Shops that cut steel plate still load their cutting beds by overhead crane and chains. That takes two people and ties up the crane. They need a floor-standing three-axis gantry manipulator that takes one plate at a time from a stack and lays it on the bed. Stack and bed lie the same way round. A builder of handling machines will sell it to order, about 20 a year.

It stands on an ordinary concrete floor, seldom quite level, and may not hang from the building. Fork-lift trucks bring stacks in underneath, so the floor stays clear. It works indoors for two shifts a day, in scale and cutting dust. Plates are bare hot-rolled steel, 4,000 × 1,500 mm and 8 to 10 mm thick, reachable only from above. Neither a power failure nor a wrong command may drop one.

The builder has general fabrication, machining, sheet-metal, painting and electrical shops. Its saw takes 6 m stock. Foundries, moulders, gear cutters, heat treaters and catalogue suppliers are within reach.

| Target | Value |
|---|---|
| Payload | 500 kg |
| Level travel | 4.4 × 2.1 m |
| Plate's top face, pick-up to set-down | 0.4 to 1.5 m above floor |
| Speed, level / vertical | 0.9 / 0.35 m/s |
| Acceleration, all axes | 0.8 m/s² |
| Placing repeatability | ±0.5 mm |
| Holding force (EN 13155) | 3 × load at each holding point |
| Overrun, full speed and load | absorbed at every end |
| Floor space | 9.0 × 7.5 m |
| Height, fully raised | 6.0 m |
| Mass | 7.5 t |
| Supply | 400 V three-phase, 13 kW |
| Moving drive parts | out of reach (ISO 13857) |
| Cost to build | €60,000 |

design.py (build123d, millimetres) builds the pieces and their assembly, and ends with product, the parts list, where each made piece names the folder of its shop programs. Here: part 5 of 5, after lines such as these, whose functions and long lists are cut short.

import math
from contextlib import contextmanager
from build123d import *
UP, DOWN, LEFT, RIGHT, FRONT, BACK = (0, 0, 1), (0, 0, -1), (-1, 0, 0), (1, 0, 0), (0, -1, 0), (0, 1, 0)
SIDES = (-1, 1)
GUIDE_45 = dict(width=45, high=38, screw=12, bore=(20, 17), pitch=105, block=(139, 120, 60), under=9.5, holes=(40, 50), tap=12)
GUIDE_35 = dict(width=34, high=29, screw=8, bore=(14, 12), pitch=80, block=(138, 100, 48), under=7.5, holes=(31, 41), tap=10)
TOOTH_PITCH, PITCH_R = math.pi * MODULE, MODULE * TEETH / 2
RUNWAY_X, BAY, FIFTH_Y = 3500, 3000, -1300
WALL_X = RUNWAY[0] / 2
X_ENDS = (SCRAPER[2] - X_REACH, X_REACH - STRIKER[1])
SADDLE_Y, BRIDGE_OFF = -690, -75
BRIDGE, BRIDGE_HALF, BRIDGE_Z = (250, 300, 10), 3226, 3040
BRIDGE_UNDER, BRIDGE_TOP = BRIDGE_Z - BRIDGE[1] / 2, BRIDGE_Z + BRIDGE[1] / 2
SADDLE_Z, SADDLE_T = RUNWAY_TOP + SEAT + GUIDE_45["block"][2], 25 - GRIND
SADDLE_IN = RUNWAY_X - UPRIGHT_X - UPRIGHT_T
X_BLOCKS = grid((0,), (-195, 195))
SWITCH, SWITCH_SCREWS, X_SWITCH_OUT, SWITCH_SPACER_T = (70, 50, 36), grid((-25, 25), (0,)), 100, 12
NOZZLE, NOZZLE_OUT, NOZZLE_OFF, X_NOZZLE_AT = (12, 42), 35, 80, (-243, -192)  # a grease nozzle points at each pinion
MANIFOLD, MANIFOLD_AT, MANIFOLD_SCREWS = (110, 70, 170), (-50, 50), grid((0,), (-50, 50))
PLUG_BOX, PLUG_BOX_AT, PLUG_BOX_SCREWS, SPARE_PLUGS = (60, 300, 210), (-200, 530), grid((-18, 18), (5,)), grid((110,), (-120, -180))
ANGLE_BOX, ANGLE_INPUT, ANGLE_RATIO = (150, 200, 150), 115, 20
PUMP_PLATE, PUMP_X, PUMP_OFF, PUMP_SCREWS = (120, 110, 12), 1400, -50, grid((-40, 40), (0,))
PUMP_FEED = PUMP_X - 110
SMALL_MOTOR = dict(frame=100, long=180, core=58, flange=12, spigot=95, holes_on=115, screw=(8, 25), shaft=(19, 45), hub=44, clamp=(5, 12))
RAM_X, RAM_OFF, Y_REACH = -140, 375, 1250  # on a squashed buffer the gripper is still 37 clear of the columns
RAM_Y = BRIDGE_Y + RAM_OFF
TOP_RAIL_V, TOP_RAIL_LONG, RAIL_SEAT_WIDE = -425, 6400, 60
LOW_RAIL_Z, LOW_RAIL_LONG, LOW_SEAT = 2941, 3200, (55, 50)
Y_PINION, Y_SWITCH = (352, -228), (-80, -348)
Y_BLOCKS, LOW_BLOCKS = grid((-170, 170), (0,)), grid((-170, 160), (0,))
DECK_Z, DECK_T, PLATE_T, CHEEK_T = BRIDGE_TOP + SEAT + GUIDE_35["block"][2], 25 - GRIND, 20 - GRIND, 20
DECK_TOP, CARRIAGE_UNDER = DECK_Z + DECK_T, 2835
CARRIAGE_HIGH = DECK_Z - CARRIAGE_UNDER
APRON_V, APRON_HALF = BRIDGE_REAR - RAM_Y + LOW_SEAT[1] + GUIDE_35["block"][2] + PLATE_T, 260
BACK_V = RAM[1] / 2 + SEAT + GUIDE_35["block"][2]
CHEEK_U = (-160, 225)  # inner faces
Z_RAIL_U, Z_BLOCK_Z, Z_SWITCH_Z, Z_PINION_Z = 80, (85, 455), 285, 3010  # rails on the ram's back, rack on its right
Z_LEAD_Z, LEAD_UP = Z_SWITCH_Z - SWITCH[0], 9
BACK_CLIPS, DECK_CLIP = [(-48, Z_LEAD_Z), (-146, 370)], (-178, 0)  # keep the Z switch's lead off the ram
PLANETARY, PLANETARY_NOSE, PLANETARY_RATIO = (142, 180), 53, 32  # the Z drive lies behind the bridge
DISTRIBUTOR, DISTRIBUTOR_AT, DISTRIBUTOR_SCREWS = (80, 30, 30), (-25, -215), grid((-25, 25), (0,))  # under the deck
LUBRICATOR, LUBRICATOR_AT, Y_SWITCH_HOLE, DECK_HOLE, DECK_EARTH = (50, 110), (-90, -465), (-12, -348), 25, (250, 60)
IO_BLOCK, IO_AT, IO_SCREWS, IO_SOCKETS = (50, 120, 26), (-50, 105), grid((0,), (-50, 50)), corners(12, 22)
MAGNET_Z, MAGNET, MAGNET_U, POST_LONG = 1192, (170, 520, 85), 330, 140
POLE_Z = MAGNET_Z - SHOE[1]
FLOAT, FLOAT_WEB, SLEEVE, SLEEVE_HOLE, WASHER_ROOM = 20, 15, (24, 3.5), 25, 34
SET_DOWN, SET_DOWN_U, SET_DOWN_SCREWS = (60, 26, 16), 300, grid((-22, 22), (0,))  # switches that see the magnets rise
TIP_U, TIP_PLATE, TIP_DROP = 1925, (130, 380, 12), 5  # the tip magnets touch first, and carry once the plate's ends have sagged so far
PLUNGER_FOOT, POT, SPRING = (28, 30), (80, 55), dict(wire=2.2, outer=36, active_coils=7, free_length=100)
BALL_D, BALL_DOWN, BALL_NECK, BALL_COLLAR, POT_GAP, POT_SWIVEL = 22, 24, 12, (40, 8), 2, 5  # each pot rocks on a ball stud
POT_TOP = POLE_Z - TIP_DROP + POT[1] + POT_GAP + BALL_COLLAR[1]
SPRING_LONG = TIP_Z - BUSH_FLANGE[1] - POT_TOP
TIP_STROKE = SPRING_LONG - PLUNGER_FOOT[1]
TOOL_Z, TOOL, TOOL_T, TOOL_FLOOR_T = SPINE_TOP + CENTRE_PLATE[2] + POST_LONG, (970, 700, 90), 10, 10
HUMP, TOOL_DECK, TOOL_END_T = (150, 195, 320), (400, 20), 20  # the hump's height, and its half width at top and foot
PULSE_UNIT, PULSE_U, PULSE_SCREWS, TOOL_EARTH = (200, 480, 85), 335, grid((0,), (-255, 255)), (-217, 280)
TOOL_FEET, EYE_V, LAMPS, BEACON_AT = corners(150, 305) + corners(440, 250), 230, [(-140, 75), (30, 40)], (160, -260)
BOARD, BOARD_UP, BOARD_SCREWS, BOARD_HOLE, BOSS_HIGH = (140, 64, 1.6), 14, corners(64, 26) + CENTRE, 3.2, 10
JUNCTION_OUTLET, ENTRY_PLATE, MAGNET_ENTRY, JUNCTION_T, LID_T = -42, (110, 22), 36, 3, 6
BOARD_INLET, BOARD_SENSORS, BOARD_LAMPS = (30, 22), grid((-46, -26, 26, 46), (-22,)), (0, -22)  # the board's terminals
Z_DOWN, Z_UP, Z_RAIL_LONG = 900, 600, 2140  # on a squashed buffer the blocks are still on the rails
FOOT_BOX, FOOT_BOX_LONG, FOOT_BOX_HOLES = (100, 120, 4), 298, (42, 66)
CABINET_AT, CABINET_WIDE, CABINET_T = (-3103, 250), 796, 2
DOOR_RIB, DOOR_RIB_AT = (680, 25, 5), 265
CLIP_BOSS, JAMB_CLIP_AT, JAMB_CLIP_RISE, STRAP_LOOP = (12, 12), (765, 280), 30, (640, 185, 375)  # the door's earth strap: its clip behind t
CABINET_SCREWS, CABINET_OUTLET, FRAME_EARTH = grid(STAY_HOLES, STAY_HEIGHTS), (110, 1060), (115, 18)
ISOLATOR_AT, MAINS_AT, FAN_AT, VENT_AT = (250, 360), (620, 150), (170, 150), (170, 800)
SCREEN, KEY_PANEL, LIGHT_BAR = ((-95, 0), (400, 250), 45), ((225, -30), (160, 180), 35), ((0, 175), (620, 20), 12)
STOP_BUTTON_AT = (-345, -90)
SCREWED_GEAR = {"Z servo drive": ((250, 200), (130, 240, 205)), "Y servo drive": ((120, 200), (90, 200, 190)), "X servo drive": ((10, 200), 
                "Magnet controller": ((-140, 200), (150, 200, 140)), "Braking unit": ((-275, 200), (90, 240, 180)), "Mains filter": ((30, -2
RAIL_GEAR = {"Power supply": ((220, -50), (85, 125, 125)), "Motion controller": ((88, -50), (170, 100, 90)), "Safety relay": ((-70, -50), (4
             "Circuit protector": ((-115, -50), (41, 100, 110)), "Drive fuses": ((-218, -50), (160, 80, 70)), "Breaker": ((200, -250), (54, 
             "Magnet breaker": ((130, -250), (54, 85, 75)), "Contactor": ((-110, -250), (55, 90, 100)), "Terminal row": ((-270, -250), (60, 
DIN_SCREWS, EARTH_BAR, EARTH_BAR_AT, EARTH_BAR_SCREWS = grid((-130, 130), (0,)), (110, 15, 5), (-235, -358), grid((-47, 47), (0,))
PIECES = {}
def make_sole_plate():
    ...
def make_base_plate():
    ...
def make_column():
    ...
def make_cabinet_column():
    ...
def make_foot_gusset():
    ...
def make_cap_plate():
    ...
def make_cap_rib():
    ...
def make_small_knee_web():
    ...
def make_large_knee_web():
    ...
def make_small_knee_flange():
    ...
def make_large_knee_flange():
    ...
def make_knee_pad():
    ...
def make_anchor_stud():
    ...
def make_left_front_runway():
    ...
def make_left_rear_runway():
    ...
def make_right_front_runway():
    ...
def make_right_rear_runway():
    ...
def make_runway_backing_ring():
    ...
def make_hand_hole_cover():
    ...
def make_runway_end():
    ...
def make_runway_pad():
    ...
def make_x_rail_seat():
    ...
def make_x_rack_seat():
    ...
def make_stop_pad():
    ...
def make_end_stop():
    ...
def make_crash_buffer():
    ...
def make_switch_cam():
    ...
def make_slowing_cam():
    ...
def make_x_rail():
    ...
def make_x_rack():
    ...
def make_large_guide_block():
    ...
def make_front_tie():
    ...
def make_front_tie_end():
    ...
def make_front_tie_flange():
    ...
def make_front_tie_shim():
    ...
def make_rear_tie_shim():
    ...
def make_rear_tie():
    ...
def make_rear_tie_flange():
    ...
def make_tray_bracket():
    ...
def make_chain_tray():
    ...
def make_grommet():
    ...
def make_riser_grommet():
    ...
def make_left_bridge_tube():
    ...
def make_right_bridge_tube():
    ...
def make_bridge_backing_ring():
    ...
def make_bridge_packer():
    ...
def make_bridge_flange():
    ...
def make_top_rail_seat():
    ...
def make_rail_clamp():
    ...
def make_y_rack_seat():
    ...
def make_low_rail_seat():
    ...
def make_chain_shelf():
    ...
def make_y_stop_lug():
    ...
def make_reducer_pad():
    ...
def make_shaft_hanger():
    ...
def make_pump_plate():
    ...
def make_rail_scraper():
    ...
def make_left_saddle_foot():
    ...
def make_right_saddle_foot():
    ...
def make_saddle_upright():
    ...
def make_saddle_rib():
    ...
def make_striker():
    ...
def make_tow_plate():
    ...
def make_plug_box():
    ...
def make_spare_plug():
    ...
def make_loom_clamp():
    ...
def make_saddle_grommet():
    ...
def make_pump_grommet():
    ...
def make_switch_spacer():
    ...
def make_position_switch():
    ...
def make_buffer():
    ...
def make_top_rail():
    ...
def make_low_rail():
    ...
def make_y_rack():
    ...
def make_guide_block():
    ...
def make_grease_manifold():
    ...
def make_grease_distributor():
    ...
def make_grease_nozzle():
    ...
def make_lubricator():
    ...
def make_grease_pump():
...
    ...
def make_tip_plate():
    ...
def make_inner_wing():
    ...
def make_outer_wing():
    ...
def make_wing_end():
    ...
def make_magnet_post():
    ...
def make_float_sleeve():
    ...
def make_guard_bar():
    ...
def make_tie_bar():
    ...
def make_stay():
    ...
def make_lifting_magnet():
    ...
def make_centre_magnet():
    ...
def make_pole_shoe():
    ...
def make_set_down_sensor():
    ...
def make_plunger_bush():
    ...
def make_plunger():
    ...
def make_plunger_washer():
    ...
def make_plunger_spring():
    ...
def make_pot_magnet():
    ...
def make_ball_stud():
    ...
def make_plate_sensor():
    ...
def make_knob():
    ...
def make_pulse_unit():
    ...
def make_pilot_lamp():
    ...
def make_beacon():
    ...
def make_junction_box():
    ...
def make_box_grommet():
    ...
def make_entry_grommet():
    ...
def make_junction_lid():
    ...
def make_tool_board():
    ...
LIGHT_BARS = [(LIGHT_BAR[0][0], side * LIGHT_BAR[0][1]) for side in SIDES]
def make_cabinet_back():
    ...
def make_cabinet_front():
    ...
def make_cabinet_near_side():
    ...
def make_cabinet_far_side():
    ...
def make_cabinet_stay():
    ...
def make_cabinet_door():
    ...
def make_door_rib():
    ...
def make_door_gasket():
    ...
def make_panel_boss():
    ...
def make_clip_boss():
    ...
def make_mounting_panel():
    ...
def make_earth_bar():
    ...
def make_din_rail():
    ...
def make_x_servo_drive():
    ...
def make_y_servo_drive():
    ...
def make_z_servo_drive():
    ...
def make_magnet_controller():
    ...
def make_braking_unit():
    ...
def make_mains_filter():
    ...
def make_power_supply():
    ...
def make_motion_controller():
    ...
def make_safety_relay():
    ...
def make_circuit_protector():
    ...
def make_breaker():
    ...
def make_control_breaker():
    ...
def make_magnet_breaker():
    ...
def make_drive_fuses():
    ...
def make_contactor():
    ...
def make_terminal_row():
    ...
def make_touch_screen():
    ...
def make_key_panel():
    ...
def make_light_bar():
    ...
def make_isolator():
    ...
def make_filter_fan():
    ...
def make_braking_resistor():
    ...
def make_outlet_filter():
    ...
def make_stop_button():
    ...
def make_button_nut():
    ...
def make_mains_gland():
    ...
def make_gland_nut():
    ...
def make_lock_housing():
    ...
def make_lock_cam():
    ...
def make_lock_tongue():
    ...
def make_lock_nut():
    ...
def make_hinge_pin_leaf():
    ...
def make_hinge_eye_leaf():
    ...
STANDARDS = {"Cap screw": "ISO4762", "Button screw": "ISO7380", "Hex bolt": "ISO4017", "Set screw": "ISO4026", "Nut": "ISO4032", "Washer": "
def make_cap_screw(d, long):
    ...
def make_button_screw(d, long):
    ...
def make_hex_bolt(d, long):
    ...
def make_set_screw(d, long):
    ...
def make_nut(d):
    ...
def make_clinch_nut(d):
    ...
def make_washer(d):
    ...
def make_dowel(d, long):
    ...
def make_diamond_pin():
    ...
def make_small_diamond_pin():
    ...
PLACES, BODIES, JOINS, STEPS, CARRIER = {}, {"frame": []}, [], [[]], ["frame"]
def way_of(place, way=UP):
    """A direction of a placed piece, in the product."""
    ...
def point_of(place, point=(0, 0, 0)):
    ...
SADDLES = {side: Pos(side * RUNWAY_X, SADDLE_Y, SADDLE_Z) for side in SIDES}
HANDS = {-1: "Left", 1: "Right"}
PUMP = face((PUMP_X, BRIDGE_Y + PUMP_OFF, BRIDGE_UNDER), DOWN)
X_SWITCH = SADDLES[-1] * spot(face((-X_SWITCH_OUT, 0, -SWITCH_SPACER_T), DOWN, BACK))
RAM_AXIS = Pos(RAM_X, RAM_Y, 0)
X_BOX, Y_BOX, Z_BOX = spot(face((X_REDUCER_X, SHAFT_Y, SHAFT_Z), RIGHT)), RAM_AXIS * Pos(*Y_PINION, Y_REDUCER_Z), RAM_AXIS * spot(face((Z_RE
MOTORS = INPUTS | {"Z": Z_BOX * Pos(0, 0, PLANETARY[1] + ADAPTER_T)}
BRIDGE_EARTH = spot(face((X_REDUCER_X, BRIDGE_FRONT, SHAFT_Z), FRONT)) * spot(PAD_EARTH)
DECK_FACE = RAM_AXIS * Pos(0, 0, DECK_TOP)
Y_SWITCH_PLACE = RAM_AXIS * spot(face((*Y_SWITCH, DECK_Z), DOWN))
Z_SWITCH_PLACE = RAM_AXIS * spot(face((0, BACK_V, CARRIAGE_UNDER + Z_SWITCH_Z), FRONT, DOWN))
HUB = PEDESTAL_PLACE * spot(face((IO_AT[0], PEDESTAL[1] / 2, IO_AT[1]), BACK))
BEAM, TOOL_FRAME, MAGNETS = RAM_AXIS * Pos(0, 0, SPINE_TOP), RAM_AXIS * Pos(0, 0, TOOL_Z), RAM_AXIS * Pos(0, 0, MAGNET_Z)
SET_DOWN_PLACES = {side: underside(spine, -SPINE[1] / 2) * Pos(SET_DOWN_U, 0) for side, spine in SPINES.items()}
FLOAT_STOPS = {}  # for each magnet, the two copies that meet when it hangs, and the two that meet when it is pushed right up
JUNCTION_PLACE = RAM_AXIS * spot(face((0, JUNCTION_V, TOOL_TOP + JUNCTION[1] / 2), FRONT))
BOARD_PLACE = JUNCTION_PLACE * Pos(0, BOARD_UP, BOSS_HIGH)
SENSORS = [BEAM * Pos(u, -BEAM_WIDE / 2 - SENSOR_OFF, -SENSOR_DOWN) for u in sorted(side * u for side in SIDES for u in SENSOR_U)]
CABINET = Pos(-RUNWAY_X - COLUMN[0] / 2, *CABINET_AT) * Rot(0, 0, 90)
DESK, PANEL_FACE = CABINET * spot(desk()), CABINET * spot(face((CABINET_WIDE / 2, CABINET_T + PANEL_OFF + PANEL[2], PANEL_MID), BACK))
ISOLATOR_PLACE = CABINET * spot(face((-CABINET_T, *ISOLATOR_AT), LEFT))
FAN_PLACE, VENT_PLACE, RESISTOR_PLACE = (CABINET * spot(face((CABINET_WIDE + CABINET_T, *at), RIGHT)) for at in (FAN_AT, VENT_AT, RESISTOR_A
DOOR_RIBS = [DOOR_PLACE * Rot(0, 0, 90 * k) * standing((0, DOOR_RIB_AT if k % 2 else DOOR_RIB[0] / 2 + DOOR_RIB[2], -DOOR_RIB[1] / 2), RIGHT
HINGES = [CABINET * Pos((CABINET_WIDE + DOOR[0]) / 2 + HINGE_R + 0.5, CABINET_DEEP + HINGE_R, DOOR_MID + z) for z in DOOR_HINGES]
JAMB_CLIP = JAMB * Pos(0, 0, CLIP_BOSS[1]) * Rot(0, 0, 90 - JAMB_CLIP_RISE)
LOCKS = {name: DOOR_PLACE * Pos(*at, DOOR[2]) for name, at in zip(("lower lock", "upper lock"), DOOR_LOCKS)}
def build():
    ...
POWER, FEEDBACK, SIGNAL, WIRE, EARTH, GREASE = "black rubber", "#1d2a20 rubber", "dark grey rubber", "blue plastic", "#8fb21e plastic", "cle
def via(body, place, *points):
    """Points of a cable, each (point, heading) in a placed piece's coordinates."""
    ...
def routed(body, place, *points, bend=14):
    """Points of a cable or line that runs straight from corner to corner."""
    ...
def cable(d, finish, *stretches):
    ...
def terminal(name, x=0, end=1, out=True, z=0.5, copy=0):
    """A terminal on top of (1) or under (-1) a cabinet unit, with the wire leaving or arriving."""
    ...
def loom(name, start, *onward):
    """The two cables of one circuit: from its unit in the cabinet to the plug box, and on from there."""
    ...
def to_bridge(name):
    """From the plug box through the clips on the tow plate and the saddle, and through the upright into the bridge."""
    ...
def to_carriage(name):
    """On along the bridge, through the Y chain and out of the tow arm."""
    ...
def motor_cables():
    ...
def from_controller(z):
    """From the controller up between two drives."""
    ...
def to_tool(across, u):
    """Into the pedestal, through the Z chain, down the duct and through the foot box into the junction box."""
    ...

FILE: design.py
def sensor_cables():
    switch_end = ((SWITCH[0] / 2, 0, 18), RIGHT)
    sockets = [via("carriage", HUB, ((x, y, IO_BLOCK[2]), DOWN if k else UP)) for k, (x, y) in enumerate(IO_SOCKETS)]
    yield from loom("X switch", from_controller(0.5), via("bridge", SADDLES[-1], ((PLUG_BOX_AT[0] + PLUG_BOX[0] / 2, 500, -25), RIGHT), ((-X_SWITCH_OUT, 440, -18), FRONT), ((-X_SWITCH_OUT, 130, -18), FRONT)),
                    via("bridge", X_SWITCH, (switch_end[0], LEFT)))
    yield from loom("bus", from_controller(0.3), to_carriage("bus"),
                    via("carriage", DECK_FACE, ((420, -40, 22), LEFT), ((330, -40, 22), LEFT), ((238, -110, 70), (0, -1, 0.5)), ((160, -148, 125), LEFT)), sockets[1])
    yield cable(5, SIGNAL, via("carriage", Y_SWITCH_PLACE, switch_end), via("carriage", DECK_FACE, ((Y_SWITCH_HOLE[0] - 18, Y_SWITCH_HOLE[1], -DECK_T - 18), RIGHT), ((*Y_SWITCH_HOLE, -DECK_T), UP), ((*Y_SWITCH_HOLE, 4), UP), ((0, -310, 30), BACK), ((10, -190, 60), BACK), ((55, -150, 88), RIGHT)), sockets[2])
    low, u, v = CARRIAGE_UNDER + Z_LEAD_Z - DECK_TOP, BACK_CLIPS[1][0], BACK_V - LEAD_UP
    yield cable(5, SIGNAL, via("carriage", Z_SWITCH_PLACE, switch_end), via("carriage", DECK_FACE, ((-40, v, low), LEFT), ((u + 30, v, low), LEFT), ((u, v, low + 35), UP), ((u, v, -5), UP),
                ((u - 14, v - 28, 20), (-0.5, -1, 0)), ((DECK_CLIP[0], 70, LEAD_UP), FRONT), ((DECK_CLIP[0], -115, LEAD_UP), FRONT), ((-135, -155, LEAD_UP), RIGHT), ((55, -150, 132), RIGHT)), sockets[3])
    yield cable(7, SIGNAL, sockets[0], via("carriage", DECK_FACE, ((146, -145, 78), RIGHT)), to_tool(8, FOOT_BOX_HOLES[1]), via("ram", BOARD_PLACE, ((BOARD_INLET[0] + 12, BOARD_INLET[1], BOARD[2]), (-1, -0.3, -1))))
    for sensor, (x, y) in zip(SENSORS, BOARD_SENSORS):
        side, u = math.copysign(1, x), sensor.position.X - RAM_X
        yield cable(4, SIGNAL, via("ram", sensor, ((0, 29, -45), BACK)), via("ram", BEAM, ((u, -135, -120), BACK), ((u - side * 80, -70 - abs(x), -60), (-side, 0, 0)), ((side * 220, -70 - abs(x), -60), (-side, 0, 0)), ((x, -25, 10), UP)),
                    via("ram", TOOL_FRAME, ((x, -25, HUMP[0] - 15), UP)), onto_board(x, y))
    lamps = [via("ram", cheek, ((x, y, TOOL_T - 14), DOWN)) for cheek in PLACES["Tool cheek"] for x, y in LAMPS] + [via("ram", TOOL_FRAME, ((*BEACON_AT, HUMP[0] - 22), DOWN))]
    for k, lamp in enumerate(lamps):
        yield cable(4, SIGNAL, lamp, via("ram", TOOL_FRAME, ((4 * k - 8, -25, HUMP[0] - 25), UP)), onto_board(BOARD_LAMPS[0] + 4 * k - 8, BOARD_LAMPS[1]))


def onto_board(x, y):
    """In at the back of the junction box and round the board's lower edge."""
    return via("ram", JUNCTION_PLACE, ((x, JUNCTION_OUTLET, -55), UP), ((x, JUNCTION_OUTLET, 16), UP), ((x, JUNCTION_OUTLET + 17, 33), BACK)) + via("ram", BOARD_PLACE, ((x, y, BOARD[2]), DOWN))


def magnet_cables():
    u, top, inner = FOOT_BOX_HOLES[0], TOOL_FLOOR_T + PULSE_UNIT[2] - 10, PULSE_U - PULSE_UNIT[0] / 2
    yield from loom("magnets", terminal("Magnet controller", 30), to_carriage("magnets"), via("carriage", DECK_FACE, ((420, -56, 22), LEFT), ((320, -56, 22), LEFT), ((248, -115, 40), (-0.5, -1, 0))), to_tool(-8, u),
                via("ram", JUNCTION_PLACE, ((u, 0, 47), FRONT), ((MAGNET_ENTRY, JUNCTION_OUTLET, 6), DOWN), ((MAGNET_ENTRY, JUNCTION_OUTLET, -4), DOWN)), via("ram", TOOL_FRAME, ((-80, 0, HUMP[0] + 40), LEFT), ((-260, 0, HUMP[0] + 30), LEFT), ((-PULSE_U - 64, 0, top), DOWN)))
    yield cable(10, POWER, via("ram", TOOL_FRAME, ((-inner, 45, 65), RIGHT), ((inner, 45, 65), RIGHT)))
    yield cable(8, POWER, via("ram", TOOL_FRAME, ((-inner, -50, 65), RIGHT), ((-70, -50, 0), DOWN)), via("centre magnet", MAGNETS, ((-30, -50, MAGNET[2]), DOWN)))
    for side in SIDES:
        out, back = (side, 0, 0), (-side, 0, 0)
        yield cable(8, POWER, via("ram", TOOL_FRAME, ((side * inner, 0, 65), back), ((side * 80, 0, 0), DOWN)), via("ram", BEAM, ((side * 80, 0, 0), DOWN), ((side * 190, 0, -70), out)), via(f"{HANDS[side].lower()} magnet", MAGNETS, ((side * 300, 0, MAGNET[2]), DOWN)))
        yield cable(5, POWER, via("ram", TOOL_FRAME, ((side * inner, 22, 65), back), ((side * 80, 22, 0), DOWN)),
                    via("ram", BEAM, ((side * 80, 22, 0), DOWN), ((side * 200, 60, -50), out), ((side * (TIP_U - 170), 60, -50), out), ((side * (TIP_U - 110), 50, -120), DOWN)),
                    via(f"{HANDS[side].lower()} pot", RAM_AXIS, ((side * (TIP_U - POT[0] / 2), 0, POT_TOP - BALL_DOWN), out)))
        yield cable(4, SIGNAL, via("ram", TOOL_FRAME, ((side * inner, -30, 50), back), ((side * 88, -12, 0), DOWN)), via("ram", BEAM, ((side * 88, -12, 0), DOWN), ((side * 130, -side * 60, -95), (side, -side, -0.5))),
                    via("ram", SET_DOWN_PLACES[side], ((-SET_DOWN[0] / 2, 0, SET_DOWN[2] / 2), RIGHT)))


def bridge_grease_lines():
    """The pump feeds the left X blocks and pinion, and the manifold the right ones; unions and clips are left out"""
    feed, wall, block, low = PUMP_FEED - PUMP_X, SADDLE_IN - 8, 0.36 * GUIDE_45["block"][1], BRIDGE_UNDER - SADDLE_Z
    nozzle_y, nozzle_z = X_NOZZLE_AT[0] + NOZZLE[0] / 2, BRIDGE_Z + X_NOZZLE_AT[1] - SADDLE_Z
    yield from loom("pump", from_controller(0.65), to_bridge("pump"), via("bridge", PUMP, ((feed - 70, 0, -70), RIGHT), ((feed, 0, -15), UP), ((feed, 0, 5), UP), ((-25, 0, 60), RIGHT)))
    pump, rear = RUNWAY_X + PUMP_X - 25, X_BLOCKS[1][1]
    for y, ends in ((-172, [(wall, nozzle_y, nozzle_z)]), (-166, [(wall, -166, -30), (block, -166, -30)]), (-160, [(wall, -160, -30), (wall, rear, -30), (block, rear, -30)])):
        run = [(pump, low - 60), (pump - 60, low - 60), (pump - 130, low - 3), (wall + 140, low - 3), (wall + 90, nozzle_z), (wall, nozzle_z)]
        yield cable(4, GREASE, routed("bridge", SADDLES[-1], *[(x, y, z) for x, z in run], *ends))
    x, y = MANIFOLD_AT[0] + MANIFOLD[0] / 2, MANIFOLD_AT[1]
    outlets = [(y + side * 15, [(WALL_X + 8, y + side * 15, -30), (block + 40, at, -30), (block, at, -30)]) for (_, at), side in zip(X_BLOCKS, SIDES)]
    for over, ends in outlets + [(y, [(WALL_X + 8, y, -8), (-wall, y, -8), (-wall, y, nozzle_z), (-wall, nozzle_y, nozzle_z)])]:
        yield cable(4, GREASE, routed("bridge", SADDLES[1], (x, over, SADDLE_T + 12), (WALL_X + 8, over, SADDLE_T + 12), *ends))


def carriage_grease_lines():
    """The cartridge feeds the distributor under the deck, and that the eight blocks and both pinions. Heights are taken from the deck's underside."""
    def line(*points):
        return cable(4, GREASE, routed("carriage", RAM_AXIS * Pos(0, 0, DECK_Z), *points))

    (u, v), (long, wide, _), (cartridge_u, cartridge_v) = DISTRIBUTOR_AT, DISTRIBUTOR, LUBRICATOR_AT
    front, rear, apron, cheek, back = v - wide / 2, v + wide / 2, APRON_V - PLATE_T - 5, CHEEK_U[0] + 3, BACK_V - 3.5
    block_end, block_side, port = GUIDE_35["block"][0] / 2, 0.36 * GUIDE_35["block"][1], 62
    yield line((cartridge_u, cartridge_v, DECK_T - 10), (cartridge_u, cartridge_v, -12), (u - 12, -400, -2.5), (u - 12, front, -2.5))
    for (at, _), outlet in zip(Y_BLOCKS, (u - 30, u + 20)):
        yield line((outlet, front, -2.5), (outlet, -312, -2.5), (at - port, -312, -2.5), (at - port, TOP_RAIL_V + block_side, -18))
    for (at, _), side in zip(LOW_BLOCKS, SIDES):
        yield line((u + side * long / 2, v + 7, -10), (at + port, v + 7, -10), (at + port, apron, -10), (at + port, apron, LOW_RAIL_Z + block_side - DECK_Z))
    nozzle = Y_PINION[0] + NOZZLE_OFF
    yield line((u + long / 2, v - 7, -7), (250, v - 7, -7), (300, -170, -7), (nozzle, -170, -7), (nozzle, Y_PINION[1] + NOZZLE[0] / 2, -7))
    lower, upper, nozzle = Z_BLOCK_Z[0] + block_end - CARRIAGE_HIGH, Z_BLOCK_Z[1] - block_end - CARRIAGE_HIGH, Z_PINION_Z + NOZZLE_OFF - DECK_Z
    round_the_ram = {-118: [(-Z_RAIL_U, back, -118), (-Z_RAIL_U, back, upper)],
                     -126: [(-60, back, -126), (-60, back, -78), (Z_RAIL_U, back, -78), (Z_RAIL_U, back, upper)],
                     -183: [(CHEEK_U[1] - 6, back, -183), (CHEEK_U[1] - 6, 110, nozzle), (CHEEK_U[1] - 6, NOZZLE[0] / 2, nozzle)],
                     -223: [(Z_RAIL_U, back, -223), (Z_RAIL_U, back, lower)],
                     -231: [(-Z_RAIL_U, back, -231), (-Z_RAIL_U, back, lower)]}
    for k, (z, ends) in enumerate(round_the_ram.items()):
        outlet = u + 12 * (k - 2)
        yield line((outlet, rear, -15), (outlet, apron, -15), (outlet, apron, z), (outlet, APRON_V + 10, z), (cheek, APRON_V + 10, z), (cheek, back, z), *ends)


def earth_terminal(x):
    return via("frame", PANEL_FACE, ((EARTH_BAR_AT[0] + x, EARTH_BAR_AT[1], 15), UP))


def earth_straps():
    """Cabinet and frame, and the door, from the earth bar; bridge, carriage and tool from the earth core of a power cable."""
    yield cable(5, EARTH, earth_terminal(30), via("frame", CABINET, ((480, 130, 25), LEFT), ((200, 110, 20), LEFT), ((FRAME_EARTH[0], 12, FRAME_EARTH[1]), FRONT)))
    # The door's strap is 6 mm2, finely stranded. Its lug points away from the door, so that the loop from the clip swings round the hinge and folds back into the cabinet.
    yield cable(5, EARTH, earth_terminal(-18), via("frame", CABINET, ((710, 250, 92), (1, 1, 0)), ((785, 297, 200), UP)), via("frame", JAMB_CLIP, ((0, -4, LEAD_UP), BACK), ((0, 4, LEAD_UP), BACK)),
                via("frame", CABINET, (STRAP_LOOP, UP)), via("door", DOOR_RIBS[1], ((0, 0, DOOR_RIB[2] + 2.5), BACK)))
    yield cable(4, EARTH, via("bridge", X_BOX, ((0, ANGLE_INPUT + 40, SMALL_MOTOR["frame"] / 2), UP)), via("bridge", BRIDGE_EARTH, ((0, 5, 3), FRONT)))
    yield cable(4, EARTH, via("carriage", Y_BOX, ((-SMALL_MOTOR["frame"] / 2, ANGLE_INPUT + 120, 0), LEFT)), via("carriage", DECK_FACE, ((*DECK_EARTH, 6), DOWN)))
    yield cable(4, EARTH, via("ram", TOOL_FRAME, ((-270, PULSE_UNIT[1] / 2, 60), BACK), ((*TOOL_EARTH, TOOL_FLOOR_T + 6), DOWN)))

def cabinet_wires():
    def over(*points):
        return via("frame", PANEL_FACE, *points)

    yield cable(19, POWER, via("frame", CABINET, ((MAINS_AT[0] + 150, MAINS_AT[1], 10 - CABINET_AT[1]), LEFT), ((*MAINS_AT, -90), UP), ((*MAINS_AT, 14), UP),
                               ((MAINS_AT[0] - 90, MAINS_AT[1] + 30, 85), LEFT), ((220, ISOLATOR_AT[0], 220), UP)), via("frame", ISOLATOR_PLACE, ((0, 0, -60), UP)))
    yield cable(5, EARTH, earth_terminal(-30), via("frame", CABINET, ((*MAINS_AT, 14), DOWN), ((*MAINS_AT, 0), DOWN)))
    yield cable(10, POWER, via("frame", ISOLATOR_PLACE, ((0, 22, -60), DOWN)), over(((215, -150, 110), (0, -0.3, -1))), terminal("Breaker", out=False))
    yield cable(10, POWER, terminal("Breaker", end=-1), over(((125, -390, 45), LEFT)), terminal("Mains filter", 15, -1, False))
    yield cable(10, POWER, terminal("Mains filter", -15), over(((-45, -135, 50), LEFT)), terminal("Contactor", out=False))
    yield cable(10, POWER, terminal("Contactor", end=-1), over(((-145, -332, 50), LEFT)), terminal("Contactor", end=-1, out=False, copy=1))
    yield cable(10, POWER, terminal("Contactor", copy=1), over(((-218, -165, 40), LEFT)), terminal("Terminal row", 20, out=False))
    yield cable(10, POWER, terminal("Terminal row", -18), terminal("Drive fuses", -60, -1, False))
    for k, name in enumerate(("Z servo drive", "Y servo drive", "X servo drive")):
        x, y = SCREWED_GEAR[name][0][0], 22 + 12 * k
        yield cable(8, POWER, terminal("Drive fuses", 53 * (k - 1)), over(((53 * k - 263, y, 90), UP), ((53 * k - 208, y, 160), RIGHT), ((x - 60, y, 160), RIGHT)), terminal(name, end=-1, out=False, z=0.75))
    yield cable(8, POWER, terminal("Drive fuses", -68), terminal("Braking unit", end=-1, out=False, z=0.3))
    yield cable(10, POWER, terminal("Mains filter", 8), over(((85, -135, 45), RIGHT), ((232, -135, 45), RIGHT)), terminal("Control breaker", out=False))
    yield cable(8, POWER, terminal("Terminal row"), over(((-268, -178, 55), (0, 0.4, 1)), ((-225, -165, 95), RIGHT), ((-60, -150, 95), RIGHT), ((95, -150, 95), RIGHT), ((130, -165, 55), (0, -0.6, -1))),
                terminal("Magnet breaker", out=False))
    yield cable(6, POWER, terminal("Control breaker", end=-1), over(((270, -325, 70), UP), ((265, -280, 100), BACK), ((255, -200, 100), BACK)), terminal("Power supply", 25, -1, False, 0.6))
    yield cable(8, POWER, terminal("Magnet breaker", end=-1), over(((130, -328, 78), UP), ((115, -270, 125), (-0.6, 1, 0)), ((-50, -100, 135), (-0.6, 1, 0)), ((-110, 10, 135), (-0.4, 1, 0))), terminal("Magnet controller", end=-1, out=False))
    # The drives share one DC link with the braking unit and the braking resistor
    yield cable(7, POWER, terminal("Braking unit", -30, -1, z=0.8), via("frame", RESISTOR_PLACE, ((0, -20, -25), UP)))
    for a, b in (("Braking unit", "X servo drive"), ("X servo drive", "Y servo drive"), ("Y servo drive", "Z servo drive")):
        yield cable(7, POWER, terminal(a, 8, z=0.8), over(((SCREWED_GEAR[a][0][0] + 45, 355, 150), RIGHT), ((SCREWED_GEAR[b][0][0] - 45, 355, 150), RIGHT)), terminal(b, -8, out=False, z=0.8))
    # 24 V, safe torque off and the bus, from unit to unit
    for source, y, unit, x in (("Power supply", -145, "Circuit protector", -14), ("Circuit protector", -132, "Motion controller", -50)):
        (x0, y0), (x1, y1) = ((RAIL_GEAR[name][0][0], RAIL_GEAR[name][0][1] - RAIL_GEAR[name][1][1] / 2) for name in (source, unit))
        yield cable(5, WIRE, routed("frame", PANEL_FACE, (x0, y0, 14), (x0, y, 14), (x1 + x, y, 14), (x1 + x, y1, 14), bend=18))
    for a, xa, b, xb, end in (("Circuit protector", -10, "Safety relay", -18, 1), ("Motion controller", -60, "Safety relay", 10, 1), ("Magnet controller", 50, "X servo drive", -30, -1),
                              ("X servo drive", 30, "Y servo drive", -30, -1), ("Y servo drive", 30, "Z servo drive", -40, -1)):
        first, last = terminal(a, xa, end, z=0.3), terminal(b, xb, end, False, 0.3)
        middle = (Vector(first[0][1]) + Vector(last[0][1])) / 2 + Vector(0, 0, 36 * end)
        yield cable(4, WIRE, first, via("frame", Pos(), (middle, Vector(last[0][1]) - Vector(first[0][1]))), last)
    yield cable(4, WIRE, terminal("Motion controller", -68), terminal("X servo drive", 10, -1, False, 0.25))
    yield cable(4, WIRE, terminal("Safety relay", z=0.6), over(((-40, 50, 80), (1, 1, 0))), terminal("X servo drive", -20, -1, False, 0.5))
    for copy in (0, 1):
        yield cable(3, WIRE, terminal("Safety relay", 10 - 20 * copy, -1), terminal("Contactor", 18, out=False, z=0.3, copy=copy))
    units = [(STOP_BUTTON_AT, 45), (SCREEN[0], SCREEN[2]), (KEY_PANEL[0], KEY_PANEL[2]), *[(place, LIGHT_BAR[2]) for place in LIGHT_BARS]]
    for k, (place, deep) in enumerate(units):
        source, x = (terminal("Motion controller", -80, z=0.12 * k + 0.1), -50) if k else (terminal("Safety relay", -14, z=0.2), -56)
        yield cable(4, WIRE, source, over(((x, 95, 11 * k + 12), BACK), ((x, 330, 11 * k + 12), BACK)), via("frame", DESK, ((*place, -deep - 20), UP), ((*place, -deep), UP)))
    yield cable(4, WIRE, terminal("Circuit protector", -10, -1, z=0.6), over(((-190, -140, 125), LEFT)), via("frame", FAN_PLACE, ((0, 64, -45), UP)))


def copies(name, piece):
    return [place * piece for place in PLACES[name]]


if __name__ == "__main__":
    build()
    assembly = Compound(children=[
        *copies("Anchor stud", make_anchor_stud()),  # Anchor stud
        *copies("Sole plate", make_sole_plate()),  # Sole plate
        *copies("Base plate", make_base_plate()),  # Base plate
        *copies("Cabinet column", make_cabinet_column()),  # Cabinet column
        *copies("Foot gusset", make_foot_gusset()),  # Foot gusset
        *copies("Cap rib", make_cap_rib()),  # Cap rib
        *copies("Cap plate", make_cap_plate()),  # Cap plate
        *copies("Small knee web", make_small_knee_web()),  # Small knee web
        *copies("Small knee flange", make_small_knee_flange()),  # Small knee flange
        *copies("Knee pad", make_knee_pad()),  # Knee pad
        *copies("Hand hole cover", make_hand_hole_cover()),  # Hand hole cover
        *copies("Column", make_column()),  # Column
        *copies("Large knee web", make_large_knee_web()),  # Large knee web
        *copies("Large knee flange", make_large_knee_flange()),  # Large knee flange
        *copies("Left front runway", make_left_front_runway()),  # Left front runway
        *copies("Runway backing ring", make_runway_backing_ring()),  # Runway backing ring
        *copies("Left rear runway", make_left_rear_runway()),  # Left rear runway
        *copies("Runway end", make_runway_end()),  # Runway end
        *copies("Runway pad", make_runway_pad()),  # Runway pad
        *copies("Stop pad", make_stop_pad()),  # Stop pad
        *copies("X rail seat", make_x_rail_seat()),  # X rail seat
        *copies("X rack seat", make_x_rack_seat()),  # X rack seat
        *copies("Switch cam", make_switch_cam()),  # Switch cam
        *copies("Slowing cam", make_slowing_cam()),  # Slowing cam
        *copies("Riser grommet", make_riser_grommet()),  # Riser grommet
        *copies("Grommet", make_grommet()),  # Grommet
        *copies("X rail", make_x_rail()),  # X rail
        *copies("X rack", make_x_rack()),  # X rack
        *copies("Large guide block", make_large_guide_block()),  # Large guide block
        *copies("End stop", make_end_stop()),  # End stop
        *copies("Crash buffer", make_crash_buffer()),  # Crash buffer
        *copies("Right front runway", make_right_front_runway()),  # Right front runway
        *copies("Right rear runway", make_right_rear_runway()),  # Right rear runway
        *copies("Front tie", make_front_tie()),  # Front tie
        *copies("Front tie flange", make_front_tie_flange()),  # Front tie flange
        *copies("Front tie end", make_front_tie_end()),  # Front tie end
        *copies("Front tie shim", make_front_tie_shim()),  # Front tie shim
        *copies("Rear tie", make_rear_tie()),  # Rear tie
        *copies("Rear tie flange", make_rear_tie_flange()),  # Rear tie flange
        *copies("Rear tie shim", make_rear_tie_shim()),  # Rear tie shim
        *copies("Tray bracket", make_tray_bracket()),  # Tray bracket
        *copies("Chain tray", make_chain_tray()),  # Chain tray
        *copies("Cabinet back", make_cabinet_back()),  # Cabinet back
        *copies("Panel boss", make_panel_boss()),  # Panel boss
        *copies("Clip boss", make_clip_boss()),  # Clip boss
        *copies("Cabinet stay", make_cabinet_stay()),  # Cabinet stay
        *copies("Cabinet front", make_cabinet_front()),  # Cabinet front
        *copies("Cabinet near side", make_cabinet_near_side()),  # Cabinet near side
        *copies("Cabinet far side", make_cabinet_far_side()),  # Cabinet far side
        *copies("Hinge pin leaf", make_hinge_pin_leaf()),  # Hinge pin leaf
        *copies("Mains gland", make_mains_gland()),  # Mains gland
        *copies("Gland nut", make_gland_nut()),  # Gland nut
        *copies("Mounting panel", make_mounting_panel()),  # Mounting panel
        *copies("Din rail", make_din_rail()),  # Din rail
        *copies("Power supply", make_power_supply()),  # Power supply
        *copies("Motion controller", make_motion_controller()),  # Motion controller
        *copies("Safety relay", make_safety_relay()),  # Safety relay
        *copies("Circuit protector", make_circuit_protector()),  # Circuit protector
        *copies("Drive fuses", make_drive_fuses()),  # Drive fuses
        *copies("Breaker", make_breaker()),  # Breaker
        *copies("Control breaker", make_control_breaker()),  # Control breaker
        *copies("Magnet breaker", make_magnet_breaker()),  # Magnet breaker
        *copies("Contactor", make_contactor()),  # Contactor
        *copies("Terminal row", make_terminal_row()),  # Terminal row
        *copies("Z servo drive", make_z_servo_drive()),  # Z servo drive
        *copies("Y servo drive", make_y_servo_drive()),  # Y servo drive
        *copies("X servo drive", make_x_servo_drive()),  # X servo drive
        *copies("Magnet controller", make_magnet_controller()),  # Magnet controller
        *copies("Braking unit", make_braking_unit()),  # Braking unit
        *copies("Mains filter", make_mains_filter()),  # Mains filter
        *copies("Earth bar", make_earth_bar()),  # Earth bar
        *copies("Cabinet door", make_cabinet_door()),  # Cabinet door
        *copies("Door rib", make_door_rib()),  # Door rib
        *copies("Hinge eye leaf", make_hinge_eye_leaf()),  # Hinge eye leaf
        *copies("Door gasket", make_door_gasket()),  # Door gasket
        *copies("Lock housing", make_lock_housing()),  # Lock housing
        *copies("Lock cam", make_lock_cam()),  # Lock cam
        *copies("Lock nut", make_lock_nut()),  # Lock nut
        *copies("Lock tongue", make_lock_tongue()),  # Lock tongue
        *copies("Stop button", make_stop_button()),  # Stop button
        *copies("Button nut", make_button_nut()),  # Button nut
        *copies("Touch screen", make_touch_screen()),  # Touch screen
        *copies("Key panel", make_key_panel()),  # Key panel
        *copies("Light bar", make_light_bar()),  # Light bar
        *copies("Isolator", make_isolator()),  # Isolator
        *copies("Filter fan", make_filter_fan()),  # Filter fan
        *copies("Outlet filter", make_outlet_filter()),  # Outlet filter
        *copies("Braking resistor", make_braking_resistor()),  # Braking resistor
        *copies("Left bridge tube", make_left_bridge_tube()),  # Left bridge tube
        *copies("Bridge backing ring", make_bridge_backing_ring()),  # Bridge backing ring
        *copies("Right bridge tube", make_right_bridge_tube()),  # Right bridge tube
        *copies("Bridge flange", make_bridge_flange()),  # Bridge flange
        *copies("Y stop lug", make_y_stop_lug()),  # Y stop lug
        *copies("Shaft hanger", make_shaft_hanger()),  # Shaft hanger
        *copies("Top rail seat", make_top_rail_seat()),  # Top rail seat
        *copies("Y rack seat", make_y_rack_seat()),  # Y rack seat
        *copies("Low rail seat", make_low_rail_seat()),  # Low rail seat
        *copies("Chain shelf", make_chain_shelf()),  # Chain shelf
        *copies("Reducer pad", make_reducer_pad()),  # Reducer pad
        *copies("Pump plate", make_pump_plate()),  # Pump plate
        *copies("Pump grommet", make_pump_grommet()),  # Pump grommet
        *copies("Top rail", make_top_rail()),  # Top rail
        *copies("Rail clamp", make_rail_clamp()),  # Rail clamp
        *copies("Low rail", make_low_rail()),  # Low rail
        *copies("Y rack", make_y_rack()),  # Y rack
        *copies("Guide block", make_guide_block()),  # Guide block
        *copies("Diamond pin", make_diamond_pin()),  # Diamond pin
        *copies("Bridge packer", make_bridge_packer()),  # Bridge packer
        *copies("Saddle upright", make_saddle_upright()),  # Saddle upright
        *copies("Left saddle foot", make_left_saddle_foot()),  # Left saddle foot
        *copies("Saddle rib", make_saddle_rib()),  # Saddle rib
        *copies("Striker", make_striker()),  # Striker
        *copies("Rail scraper", make_rail_scraper()),  # Rail scraper
        *copies("Saddle grommet", make_saddle_grommet()),  # Saddle grommet
        *copies("Tow plate", make_tow_plate()),  # Tow plate
        *copies("Loom clamp", make_loom_clamp()),  # Loom clamp
        *copies("Plug box", make_plug_box()),  # Plug box
        *copies("Spare plug", make_spare_plug()),  # Spare plug
        *copies("Right saddle foot", make_right_saddle_foot()),  # Right saddle foot
        *copies("Switch spacer", make_switch_spacer()),  # Switch spacer
        *copies("Position switch", make_position_switch()),  # Position switch
        *copies("Grease manifold", make_grease_manifold()),  # Grease manifold
        *copies("Lubricator", make_lubricator()),  # Lubricator
        *copies("X reducer housing", make_x_reducer_housing()),  # X reducer housing
        *copies("X reducer output", make_x_reducer_output()),  # X reducer output
        *copies("X reducer input", make_x_reducer_input()),  # X reducer input
        *copies("Servo motor", make_servo_motor()),  # Servo motor
        *copies("Servo rotor", make_servo_rotor()),  # Servo rotor
        *copies("Pinion stub", make_pinion_stub()),  # Pinion stub
        *copies("Bearing housing", make_bearing_housing()),  # Bearing housing
        *copies("Bearing ring", make_bearing_ring()),  # Bearing ring
        *copies("Key", make_key()),  # Key
        *copies("Pinion", make_pinion()),  # Pinion
        *copies("End washer", make_end_washer()),  # End washer
        *copies("Grease nozzle", make_grease_nozzle()),  # Grease nozzle
        *copies("Left shaft tube", make_left_shaft_tube()),  # Left shaft tube
        *copies("Middle shaft tube", make_middle_shaft_tube()),  # Middle shaft tube
        *copies("Right shaft tube", make_right_shaft_tube()),  # Right shaft tube
        *copies("End coupling shell", make_end_coupling_shell()),  # End coupling shell
        *copies("End coupling cap", make_end_coupling_cap()),  # End coupling cap
        *copies("Coupling shell", make_coupling_shell()),  # Coupling shell
        *copies("Coupling cap", make_coupling_cap()),  # Coupling cap
        *copies("Grease pump", make_grease_pump()),  # Grease pump
        *copies("Carriage deck", make_carriage_deck()),  # Carriage deck
        *copies("Carriage apron", make_carriage_apron()),  # Carriage apron
        *copies("Left cheek", make_left_cheek()),  # Left cheek
        *copies("Right cheek", make_right_cheek()),  # Right cheek
        *copies("Pin boss", make_pin_boss()),  # Pin boss
        *copies("Mesh ledge", make_mesh_ledge()),  # Mesh ledge
        *copies("Chain hook", make_chain_hook()),  # Chain hook
        *copies("Buffer pad", make_buffer_pad()),  # Buffer pad
        *copies("Deck grommet", make_deck_grommet()),  # Deck grommet
        *copies("Lead clip", make_lead_clip()),  # Lead clip
        *copies("Grease distributor", make_grease_distributor()),  # Grease distributor
        *copies("Small diamond pin", make_small_diamond_pin()),  # Small diamond pin
        *copies("Ram", make_ram()),  # Ram
        *copies("Ram flange", make_ram_flange()),  # Ram flange
        *copies("Ram cap", make_ram_cap()),  # Ram cap
        *copies("Z rail seat", make_z_rail_seat()),  # Z rail seat
        *copies("Z rack seat", make_z_rack_seat()),  # Z rack seat
        *copies("Z stop lug", make_z_stop_lug()),  # Z stop lug
        *copies("Ram cam", make_ram_cam()),  # Ram cam
        *copies("Foot box", make_foot_box()),  # Foot box
        *copies("Foot box end", make_foot_box_end()),  # Foot box end
        *copies("Small grommet", make_small_grommet()),  # Small grommet
        *copies("Cable duct", make_cable_duct()),  # Cable duct
        *copies("Chain lug", make_chain_lug()),  # Chain lug
        *copies("Edge trim", make_edge_trim()),  # Edge trim
        *copies("Z rail", make_z_rail()),  # Z rail
        *copies("Z rack", make_z_rack()),  # Z rack
        *copies("Carriage back", make_carriage_back()),  # Carriage back
        *copies("Z buffer pad", make_z_buffer_pad()),  # Z buffer pad
        *copies("Buffer", make_buffer()),  # Buffer
        *copies("Mesh plate", make_mesh_plate()),  # Mesh plate
        *copies("Y reducer housing", make_y_reducer_housing()),  # Y reducer housing
        *copies("Y reducer output", make_y_reducer_output()),  # Y reducer output
        *copies("Y reducer input", make_y_reducer_input()),  # Y reducer input
        *copies("Reducer key", make_reducer_key()),  # Reducer key
        *copies("Reducer pinion", make_reducer_pinion()),  # Reducer pinion
        *copies("Z reducer housing", make_z_reducer_housing()),  # Z reducer housing
        *copies("Z reducer output", make_z_reducer_output()),  # Z reducer output
        *copies("Z reducer input", make_z_reducer_input()),  # Z reducer input
        *copies("Motor adapter", make_motor_adapter()),  # Motor adapter
        *copies("Brake motor", make_brake_motor()),  # Brake motor
        *copies("Brake motor rotor", make_brake_motor_rotor()),  # Brake motor rotor
        *copies("Service pin", make_service_pin()),  # Service pin
        *copies("Pedestal foot", make_pedestal_foot()),  # Pedestal foot
        *copies("Pedestal", make_pedestal()),  # Pedestal
        *copies("Pedestal lid", make_pedestal_lid()),  # Pedestal lid
        *copies("Chain guide", make_chain_guide()),  # Chain guide
        *copies("Pedestal grommet", make_pedestal_grommet()),  # Pedestal grommet
        *copies("Sensor hub", make_sensor_hub()),  # Sensor hub
        *copies("Tow arm", make_tow_arm()),  # Tow arm
        *copies("Arm grommet", make_arm_grommet()),  # Arm grommet
        *copies("X chain", make_x_chain()),  # X chain
        *copies("Y chain", make_y_chain()),  # Y chain
        *copies("Z chain", make_z_chain()),  # Z chain
        *copies("Tool floor", make_tool_floor()),  # Tool floor
        *copies("Tool web", make_tool_web()),  # Tool web
        *copies("Tool deck", make_tool_deck()),  # Tool deck
        *copies("Tool end", make_tool_end()),  # Tool end
        *copies("Tool cheek", make_tool_cheek()),  # Tool cheek
        *copies("Tool post", make_tool_post()),  # Tool post
        *copies("Pulse unit", make_pulse_unit()),  # Pulse unit
        *copies("Eye bolt", make_eye_bolt()),  # Eye bolt
        *copies("Pilot lamp", make_pilot_lamp()),  # Pilot lamp
        *copies("Beacon", make_beacon()),  # Beacon
        *copies("Junction box", make_junction_box()),  # Junction box
        *copies("Entry grommet", make_entry_grommet()),  # Entry grommet
        *copies("Box grommet", make_box_grommet()),  # Box grommet
        *copies("Tool board", make_tool_board()),  # Tool board
        *copies("Junction lid", make_junction_lid()),  # Junction lid
        *copies("Spine", make_spine()),  # Spine
        *copies("Tip plate", make_tip_plate()),  # Tip plate
        *copies("Centre plate", make_centre_plate()),  # Centre plate
        *copies("Set down sensor", make_set_down_sensor()),  # Set down sensor
        *copies("Magnet post", make_magnet_post()),  # Magnet post
        *copies("Centre magnet", make_centre_magnet()),  # Centre magnet
        *copies("Tie bar", make_tie_bar()),  # Tie bar
        *copies("Lifting magnet", make_lifting_magnet()),  # Lifting magnet
        *copies("Float sleeve", make_float_sleeve()),  # Float sleeve
        *copies("Pole shoe", make_pole_shoe()),  # Pole shoe
        *copies("Stay", make_stay()),  # Stay
        *copies("Guard bar", make_guard_bar()),  # Guard bar
        *copies("Plunger bush", make_plunger_bush()),  # Plunger bush
        *copies("Plunger", make_plunger()),  # Plunger
        *copies("Ball stud", make_ball_stud()),  # Ball stud
        *copies("Pot magnet", make_pot_magnet()),  # Pot magnet
        *copies("Plunger spring", make_plunger_spring()),  # Plunger spring
        *copies("Plunger washer", make_plunger_washer()),  # Plunger washer
        *copies("Inner wing", make_inner_wing()),  # Inner wing
        *copies("Outer wing", make_outer_wing()),  # Outer wing
        *copies("Wing end", make_wing_end()),  # Wing end
        *copies("Knob", make_knob()),  # Knob
        *copies("Plate sensor", make_plate_sensor()),  # Plate sensor
        *copies("Button screw M4x10", make_button_screw(4, 10)),  # Button screw M4x10
        *copies("Button screw M5x6", make_button_screw(5, 6)),  # Button screw M5x6
        *copies("Button screw M5x8", make_button_screw(5, 8)),  # Button screw M5x8
        *copies("Button screw M5x10", make_button_screw(5, 10)),  # Button screw M5x10
        *copies("Button screw M6x10", make_button_screw(6, 10)),  # Button screw M6x10
        *copies("Button screw M6x12", make_button_screw(6, 12)),  # Button screw M6x12
        *copies("Button screw M8x16", make_button_screw(8, 16)),  # Button screw M8x16
        *copies("Button screw M8x20", make_button_screw(8, 20)),  # Button screw M8x20
        *copies("Cap screw M3x8", make_cap_screw(3, 8)),  # Cap screw M3x8
        *copies("Cap screw M4x16", make_cap_screw(4, 16)),  # Cap screw M4x16
        *copies("Cap screw M5x12", make_cap_screw(5, 12)),  # Cap screw M5x12
        *copies("Cap screw M5x16", make_cap_screw(5, 16)),  # Cap screw M5x16
        *copies("Cap screw M5x30", make_cap_screw(5, 30)),  # Cap screw M5x30
        *copies("Cap screw M5x35", make_cap_screw(5, 35)),  # Cap screw M5x35
        *copies("Cap screw M5x45", make_cap_screw(5, 45)),  # Cap screw M5x45
        *copies("Cap screw M6x8", make_cap_screw(6, 8)),  # Cap screw M6x8
        *copies("Cap screw M6x12", make_cap_screw(6, 12)),  # Cap screw M6x12
        *copies("Cap screw M6x16", make_cap_screw(6, 16)),  # Cap screw M6x16
        *copies("Cap screw M6x20", make_cap_screw(6, 20)),  # Cap screw M6x20
        *copies("Cap screw M8x16", make_cap_screw(8, 16)),  # Cap screw M8x16
        *copies("Cap screw M8x20", make_cap_screw(8, 20)),  # Cap screw M8x20
        *copies("Cap screw M8x25", make_cap_screw(8, 25)),  # Cap screw M8x25
        *copies("Cap screw M8x30", make_cap_screw(8, 30)),  # Cap screw M8x30
        *copies("Cap screw M8x35", make_cap_screw(8, 35)),  # Cap screw M8x35
        *copies("Cap screw M8x45", make_cap_screw(8, 45)),  # Cap screw M8x45
        *copies("Cap screw M10x12", make_cap_screw(10, 12)),  # Cap screw M10x12
        *copies("Cap screw M10x16", make_cap_screw(10, 16)),  # Cap screw M10x16
        *copies("Cap screw M10x20", make_cap_screw(10, 20)),  # Cap screw M10x20
        *copies("Cap screw M10x25", make_cap_screw(10, 25)),  # Cap screw M10x25
        *copies("Cap screw M10x30", make_cap_screw(10, 30)),  # Cap screw M10x30
        *copies("Cap screw M10x35", make_cap_screw(10, 35)),  # Cap screw M10x35
        *copies("Cap screw M10x40", make_cap_screw(10, 40)),  # Cap screw M10x40
        *copies("Cap screw M12x35", make_cap_screw(12, 35)),  # Cap screw M12x35
        *copies("Cap screw M12x40", make_cap_screw(12, 40)),  # Cap screw M12x40
        *copies("Cap screw M12x200", make_cap_screw(12, 200)),  # Cap screw M12x200
        *copies("Cap screw M16x35", make_cap_screw(16, 35)),  # Cap screw M16x35
        *copies("Cap screw M16x40", make_cap_screw(16, 40)),  # Cap screw M16x40
        *copies("Cap screw M16x45", make_cap_screw(16, 45)),  # Cap screw M16x45
        *copies("Cap screw M16x50", make_cap_screw(16, 50)),  # Cap screw M16x50
        *copies("Cap screw M16x65", make_cap_screw(16, 65)),  # Cap screw M16x65
        *copies("Cap screw M16x160", make_cap_screw(16, 160)),  # Cap screw M16x160
        *copies("Clinch nut M4", make_clinch_nut(4)),  # Clinch nut M4
        *copies("Clinch nut M5", make_clinch_nut(5)),  # Clinch nut M5
        *copies("Clinch nut M6", make_clinch_nut(6)),  # Clinch nut M6
        *copies("Dowel 8x30", make_dowel(8, 30)),  # Dowel 8x30
        *copies("Dowel 12x40", make_dowel(12, 40)),  # Dowel 12x40
        *copies("Hex bolt M10x12", make_hex_bolt(10, 12)),  # Hex bolt M10x12
        *copies("Hex bolt M12x40", make_hex_bolt(12, 40)),  # Hex bolt M12x40
        *copies("Hex bolt M16x40", make_hex_bolt(16, 40)),  # Hex bolt M16x40
        *copies("Hex bolt M20x50", make_hex_bolt(20, 50)),  # Hex bolt M20x50
        *copies("Nut M24", make_nut(24)),  # Nut M24
        *copies("Set screw M8x8", make_set_screw(8, 8)),  # Set screw M8x8
        *copies("Set screw M8x10", make_set_screw(8, 10)),  # Set screw M8x10
        *copies("Washer M12", make_washer(12)),  # Washer M12
        *copies("Washer M16", make_washer(16)),  # Washer M16
        *copies("Washer M24", make_washer(24)),  # Washer M24
    ])

    TURN_PER_MM = math.degrees(1 / PITCH_R)
    # From buffer to buffer. Anywhere in these ranges the gripper is clear of the columns and the cabinet.
    RANGES = {"X": [end - SADDLE_Y for end in X_ENDS], "Y": [-Y_REACH - RAM_X, Y_REACH - RAM_X], "Z": [-Z_DOWN, Z_UP]}
    TIPS = [(f"{HANDS[side].lower()} plunger", number, RAM_AXIS * Pos(side * TIP_U, 0, POT_TOP)) for number, side in enumerate(SIDES, 1)]

    def hinge(name, on, place):
        return {"name": name, "type": "hinge", "on": on, "moves": name, "at": point_of(place), "axis": way_of(place)}

    def slide(name, place, stroke):
        return {"name": name, "type": "slide", "on": "ram", "moves": name, "at": point_of(place), "axis": UP, "range": [0, stroke]}

    def drive(axis, by, rated, peak, rpm, ratio, efficiency):
        """Forces and speed at the axis, from a braked motor's torques in N m."""
        gain = ratio * efficiency / (PITCH_R / 1000)
        return {"joint": axis, "by": by, "rated": round(rated * gain), "peak": round(peak * gain), "speed": round(rpm / 60 / ratio * 2 * math.pi * PITCH_R), "brake": True}

    product = {
        "name": "BH-0575 gantry truss manipulator",
        "yearly": 20,
        "pieces": {name: PIECES.get(name) or {"bought": f"{STANDARDS[name.rpartition(' ')[0]]} {name.rpartition(' ')[2]}"} for name in PLACES},
        "bodies": BODIES,
        "joins": JOINS,
        "joints": [
            {"name": "X", "type": "slide", "on": "frame", "moves": "bridge", "at": [0, SADDLE_Y, SADDLE_Z], "axis": BACK, "range": RANGES["X"]},
            {"name": "Y", "type": "slide", "on": "bridge", "moves": "carriage", "at": [RAM_X, RAM_Y + TOP_RAIL_V, DECK_Z], "axis": RIGHT, "range": RANGES["Y"]},
            {"name": "Z", "type": "slide", "on": "carriage", "moves": "ram", "at": [RAM_X, RAM_Y, Z_PINION_Z], "axis": UP, "range": RANGES["Z"]},
            hinge("X pinion", "bridge", X_BOX), hinge("Y pinion", "carriage", Y_BOX), hinge("Z pinion", "carriage", Z_BOX),
            hinge("X rotor", "bridge", MOTORS["X"]), hinge("Y rotor", "carriage", MOTORS["Y"]), hinge("Z rotor", "carriage", MOTORS["Z"]),
            *[slide(name, tip, TIP_STROKE) for name, _, tip in TIPS],
            *[{**slide(name, MAGNETS * Pos(u, 0), FLOAT), "holds_by": "load"} for name, u in zip(FLOAT_STOPS, (-MAGNET_U, MAGNET_U, 0))],
            *[{"name": pot, "type": "ball", "on": name, "moves": pot, "at": point_of(tip, (0, 0, -BALL_DOWN)), "axis": UP, "range": [-POT_SWIVEL, POT_SWIVEL], "slack": True}
              for pot, (name, _, tip) in zip(("left pot", "right pot"), TIPS)],
            {**hinge("door", "frame", HINGES[0]), "axis": DOWN, "range": [0, 180], "lifts_off": True, "after": {name: 90 for name in LOCKS}},
            *[{**hinge(name, "door", lock), "holds_by": [f"Lock cam-{number}", f"Lock housing-{number}"]} for number, (name, lock) in enumerate(LOCKS.items(), 1)],
        ],
        "stops": [
            {"joint": "X", "at": RANGES["X"][0], "between": ["Rail scraper-1", "Crash buffer-1"]}, {"joint": "X", "at": RANGES["X"][1], "between": ["Striker-1", "Crash buffer-2"]},
            {"joint": "Y", "at": RANGES["Y"][0], "between": ["Crash buffer-5", "Y stop lug-1"]}, {"joint": "Y", "at": RANGES["Y"][1], "between": ["Crash buffer-6", "Y stop lug-2"]},
            {"joint": "Z", "at": RANGES["Z"][1], "between": ["Crash buffer-7", "Z stop lug-1"]}, {"joint": "Z", "at": RANGES["Z"][0], "between": ["Crash buffer-8", "Z stop lug-2"]},
            *[{"joint": name, "at": at, "between": [f"{piece}-{number}", f"Plunger bush-{number}"]} for name, number, _ in TIPS for at, piece in ((0, "Plunger washer"), (TIP_STROKE, "Plunger"))],
            *[{"joint": name, "at": at, "between": pair} for name, pairs in FLOAT_STOPS.items() for at, pair in zip((0, FLOAT), pairs)],
        ],

        "couples": [
            {"follows": "X pinion", "drive": "X", "ratio": TURN_PER_MM, "between": ["Pinion-1", "X rack-1"]},
            {"follows": "Y pinion", "drive": "Y", "ratio": -TURN_PER_MM, "between": ["Reducer pinion-1", "Y rack-1"]},
            {"follows": "Z pinion", "drive": "Z", "ratio": TURN_PER_MM, "between": ["Reducer pinion-2", "Z rack-1"]},
            *[{"follows": f"{axis} rotor", "drive": f"{axis} pinion", "ratio": ratio, "between": [f"{axis} reducer input-1", f"{axis} reducer output-1"], "unit": True}
              for axis, ratio in (("X", ANGLE_RATIO), ("Y", ANGLE_RATIO), ("Z", PLANETARY_RATIO))],
        ],
        "springs": [{"copy": f"Plunger spring-{number}", "from": [name, point_of(tip)], "to": ["ram", point_of(tip, (0, 0, SPRING_LONG))]} for name, number, tip in TIPS],
        # With 500 kg and 30% of torque to spare X reaches 1.3, Y 2 and Z 1 m/s2. X and Y see 10 and 5 times their rotor's inertia. Z carries 13.1 kN; its brake holds 40 kN.
        # The meshes have 0.1 of backlash: X and Y repeat to 0.02 as ISO 9283 measures it, from one side, and the controller ends each move from that side.
        "drives": [
            drive("X", ["Servo motor-1", "Servo rotor-1"], 5, 15, 5000, ANGLE_RATIO, 0.9),
            drive("Y", ["Servo motor-2", "Servo rotor-2"], 5, 15, 5000, ANGLE_RATIO, 0.9),
            drive("Z", ["Brake motor-1", "Brake motor rotor-1"], 23.9, 37, 3000, PLANETARY_RATIO, 0.92),  # the drive's current limit sets this peak upward; downward its torque is locked at zero
        ],
        "tools": [{"on": "Centre magnet-1", "at": point_of(RAM_AXIS, (0, 0, POLE_Z)), "payload_kg": 500}],
        # 400 V, three phases, 32 A: gland, isolator, breaker, filter; through both contactors, the terminal row and their own fuses to the drives (X, Y 7 A, 21 A peak; Z 17 A, 27 A peak).
        # The braking unit returns what lowering and braking give (4 kW for seconds) to the mains; without mains the resistor takes it. The fan takes the 450 W of losses out at 14 K.
        # 400 V, 16 A pulses: both contactors, terminal row, C16 breaker, magnet controller, magnet cable, two pulse units, three lifting and two pot magnets; they hold without power.
        # A pulse unit gives a release pulse only while its set-down sensor sees the magnet pushed up by the supported plate.
        # 24 V, 10 A: C6 breaker, power supply, circuit protector. Its channels: controller, screen, keys and light bars 4 A; safety relay and contactor coils 2 A; fan 1 A;
        # X and Y brakes 2 A; Z brake 2 A; and through the controller's terminals X switch 1 A, grease pump 1 A, sensor hub and tool board 2 A.
        # X, Y and Z motor: each its own drive, power cable and encoder cable; each brake's pair lies in the power cable, from that drive's brake output. All are joined in the plug box.
        # X position switch and grease pump: each its own cable to the controller. Y and Z switch: three inputs each of the sensor hub, bus cable.
        # Plate sensors, lamps and beacon: tool board, nine cores of the tool signal cable, four inputs and three outputs on the hub's M23 socket.
        # On a slowing cam a drive ramps down to 250 mm/s, from which it stops between limit cam and buffer.
        # Stop button, category 1: two channels to the safety relay; the drives ramp down at once, and after 1 s its delayed contacts take their torque off, close all three brakes and open both contactors.
        # If a drive trips or the mains fail, the spring brakes alone stop X in 0.4 m and Y in 0.3 m.
        # The fence's gate switch joins the same two channels. Pinions and cross shaft run over 2,700 above the floor, out of reach by ISO 13857.
        "cables": [*motor_cables(), *sensor_cables(), *magnet_cables(), *bridge_grease_lines(), *carriage_grease_lines(), *cabinet_wires(), *earth_straps()],
        "order": STEPS[0],
        "show": [
            {"move": {"X": -1000, "Y": -1000}, "seconds": 1.2},
            {"move": {"Z": -400}, "seconds": 1.3},
            {"move": {"Z": 380}, "seconds": 2.3},  # the controller never speeds up the lift and the level axes together
            {"move": {"X": 1550, "Y": 1280}, "seconds": 2.6},
            {"move": {"Z": 0}, "seconds": 1.3},
            {"move": {"X": 0, "Y": 0}, "seconds": 1.6},
        ],
        "carries": [{"on": ["Lifting magnet-1", "Lifting magnet-2", "Centre magnet-1"], "newtons": 4900}],
        "stands": False,
        "mounted": [f"{name}-{k + 1}" for name in ("Anchor stud", "Sole plate") for k in range(len(PLACES[name]))],
        "spec": {"grams": 6000000, "volts": 400, "watts": 13000},
    }
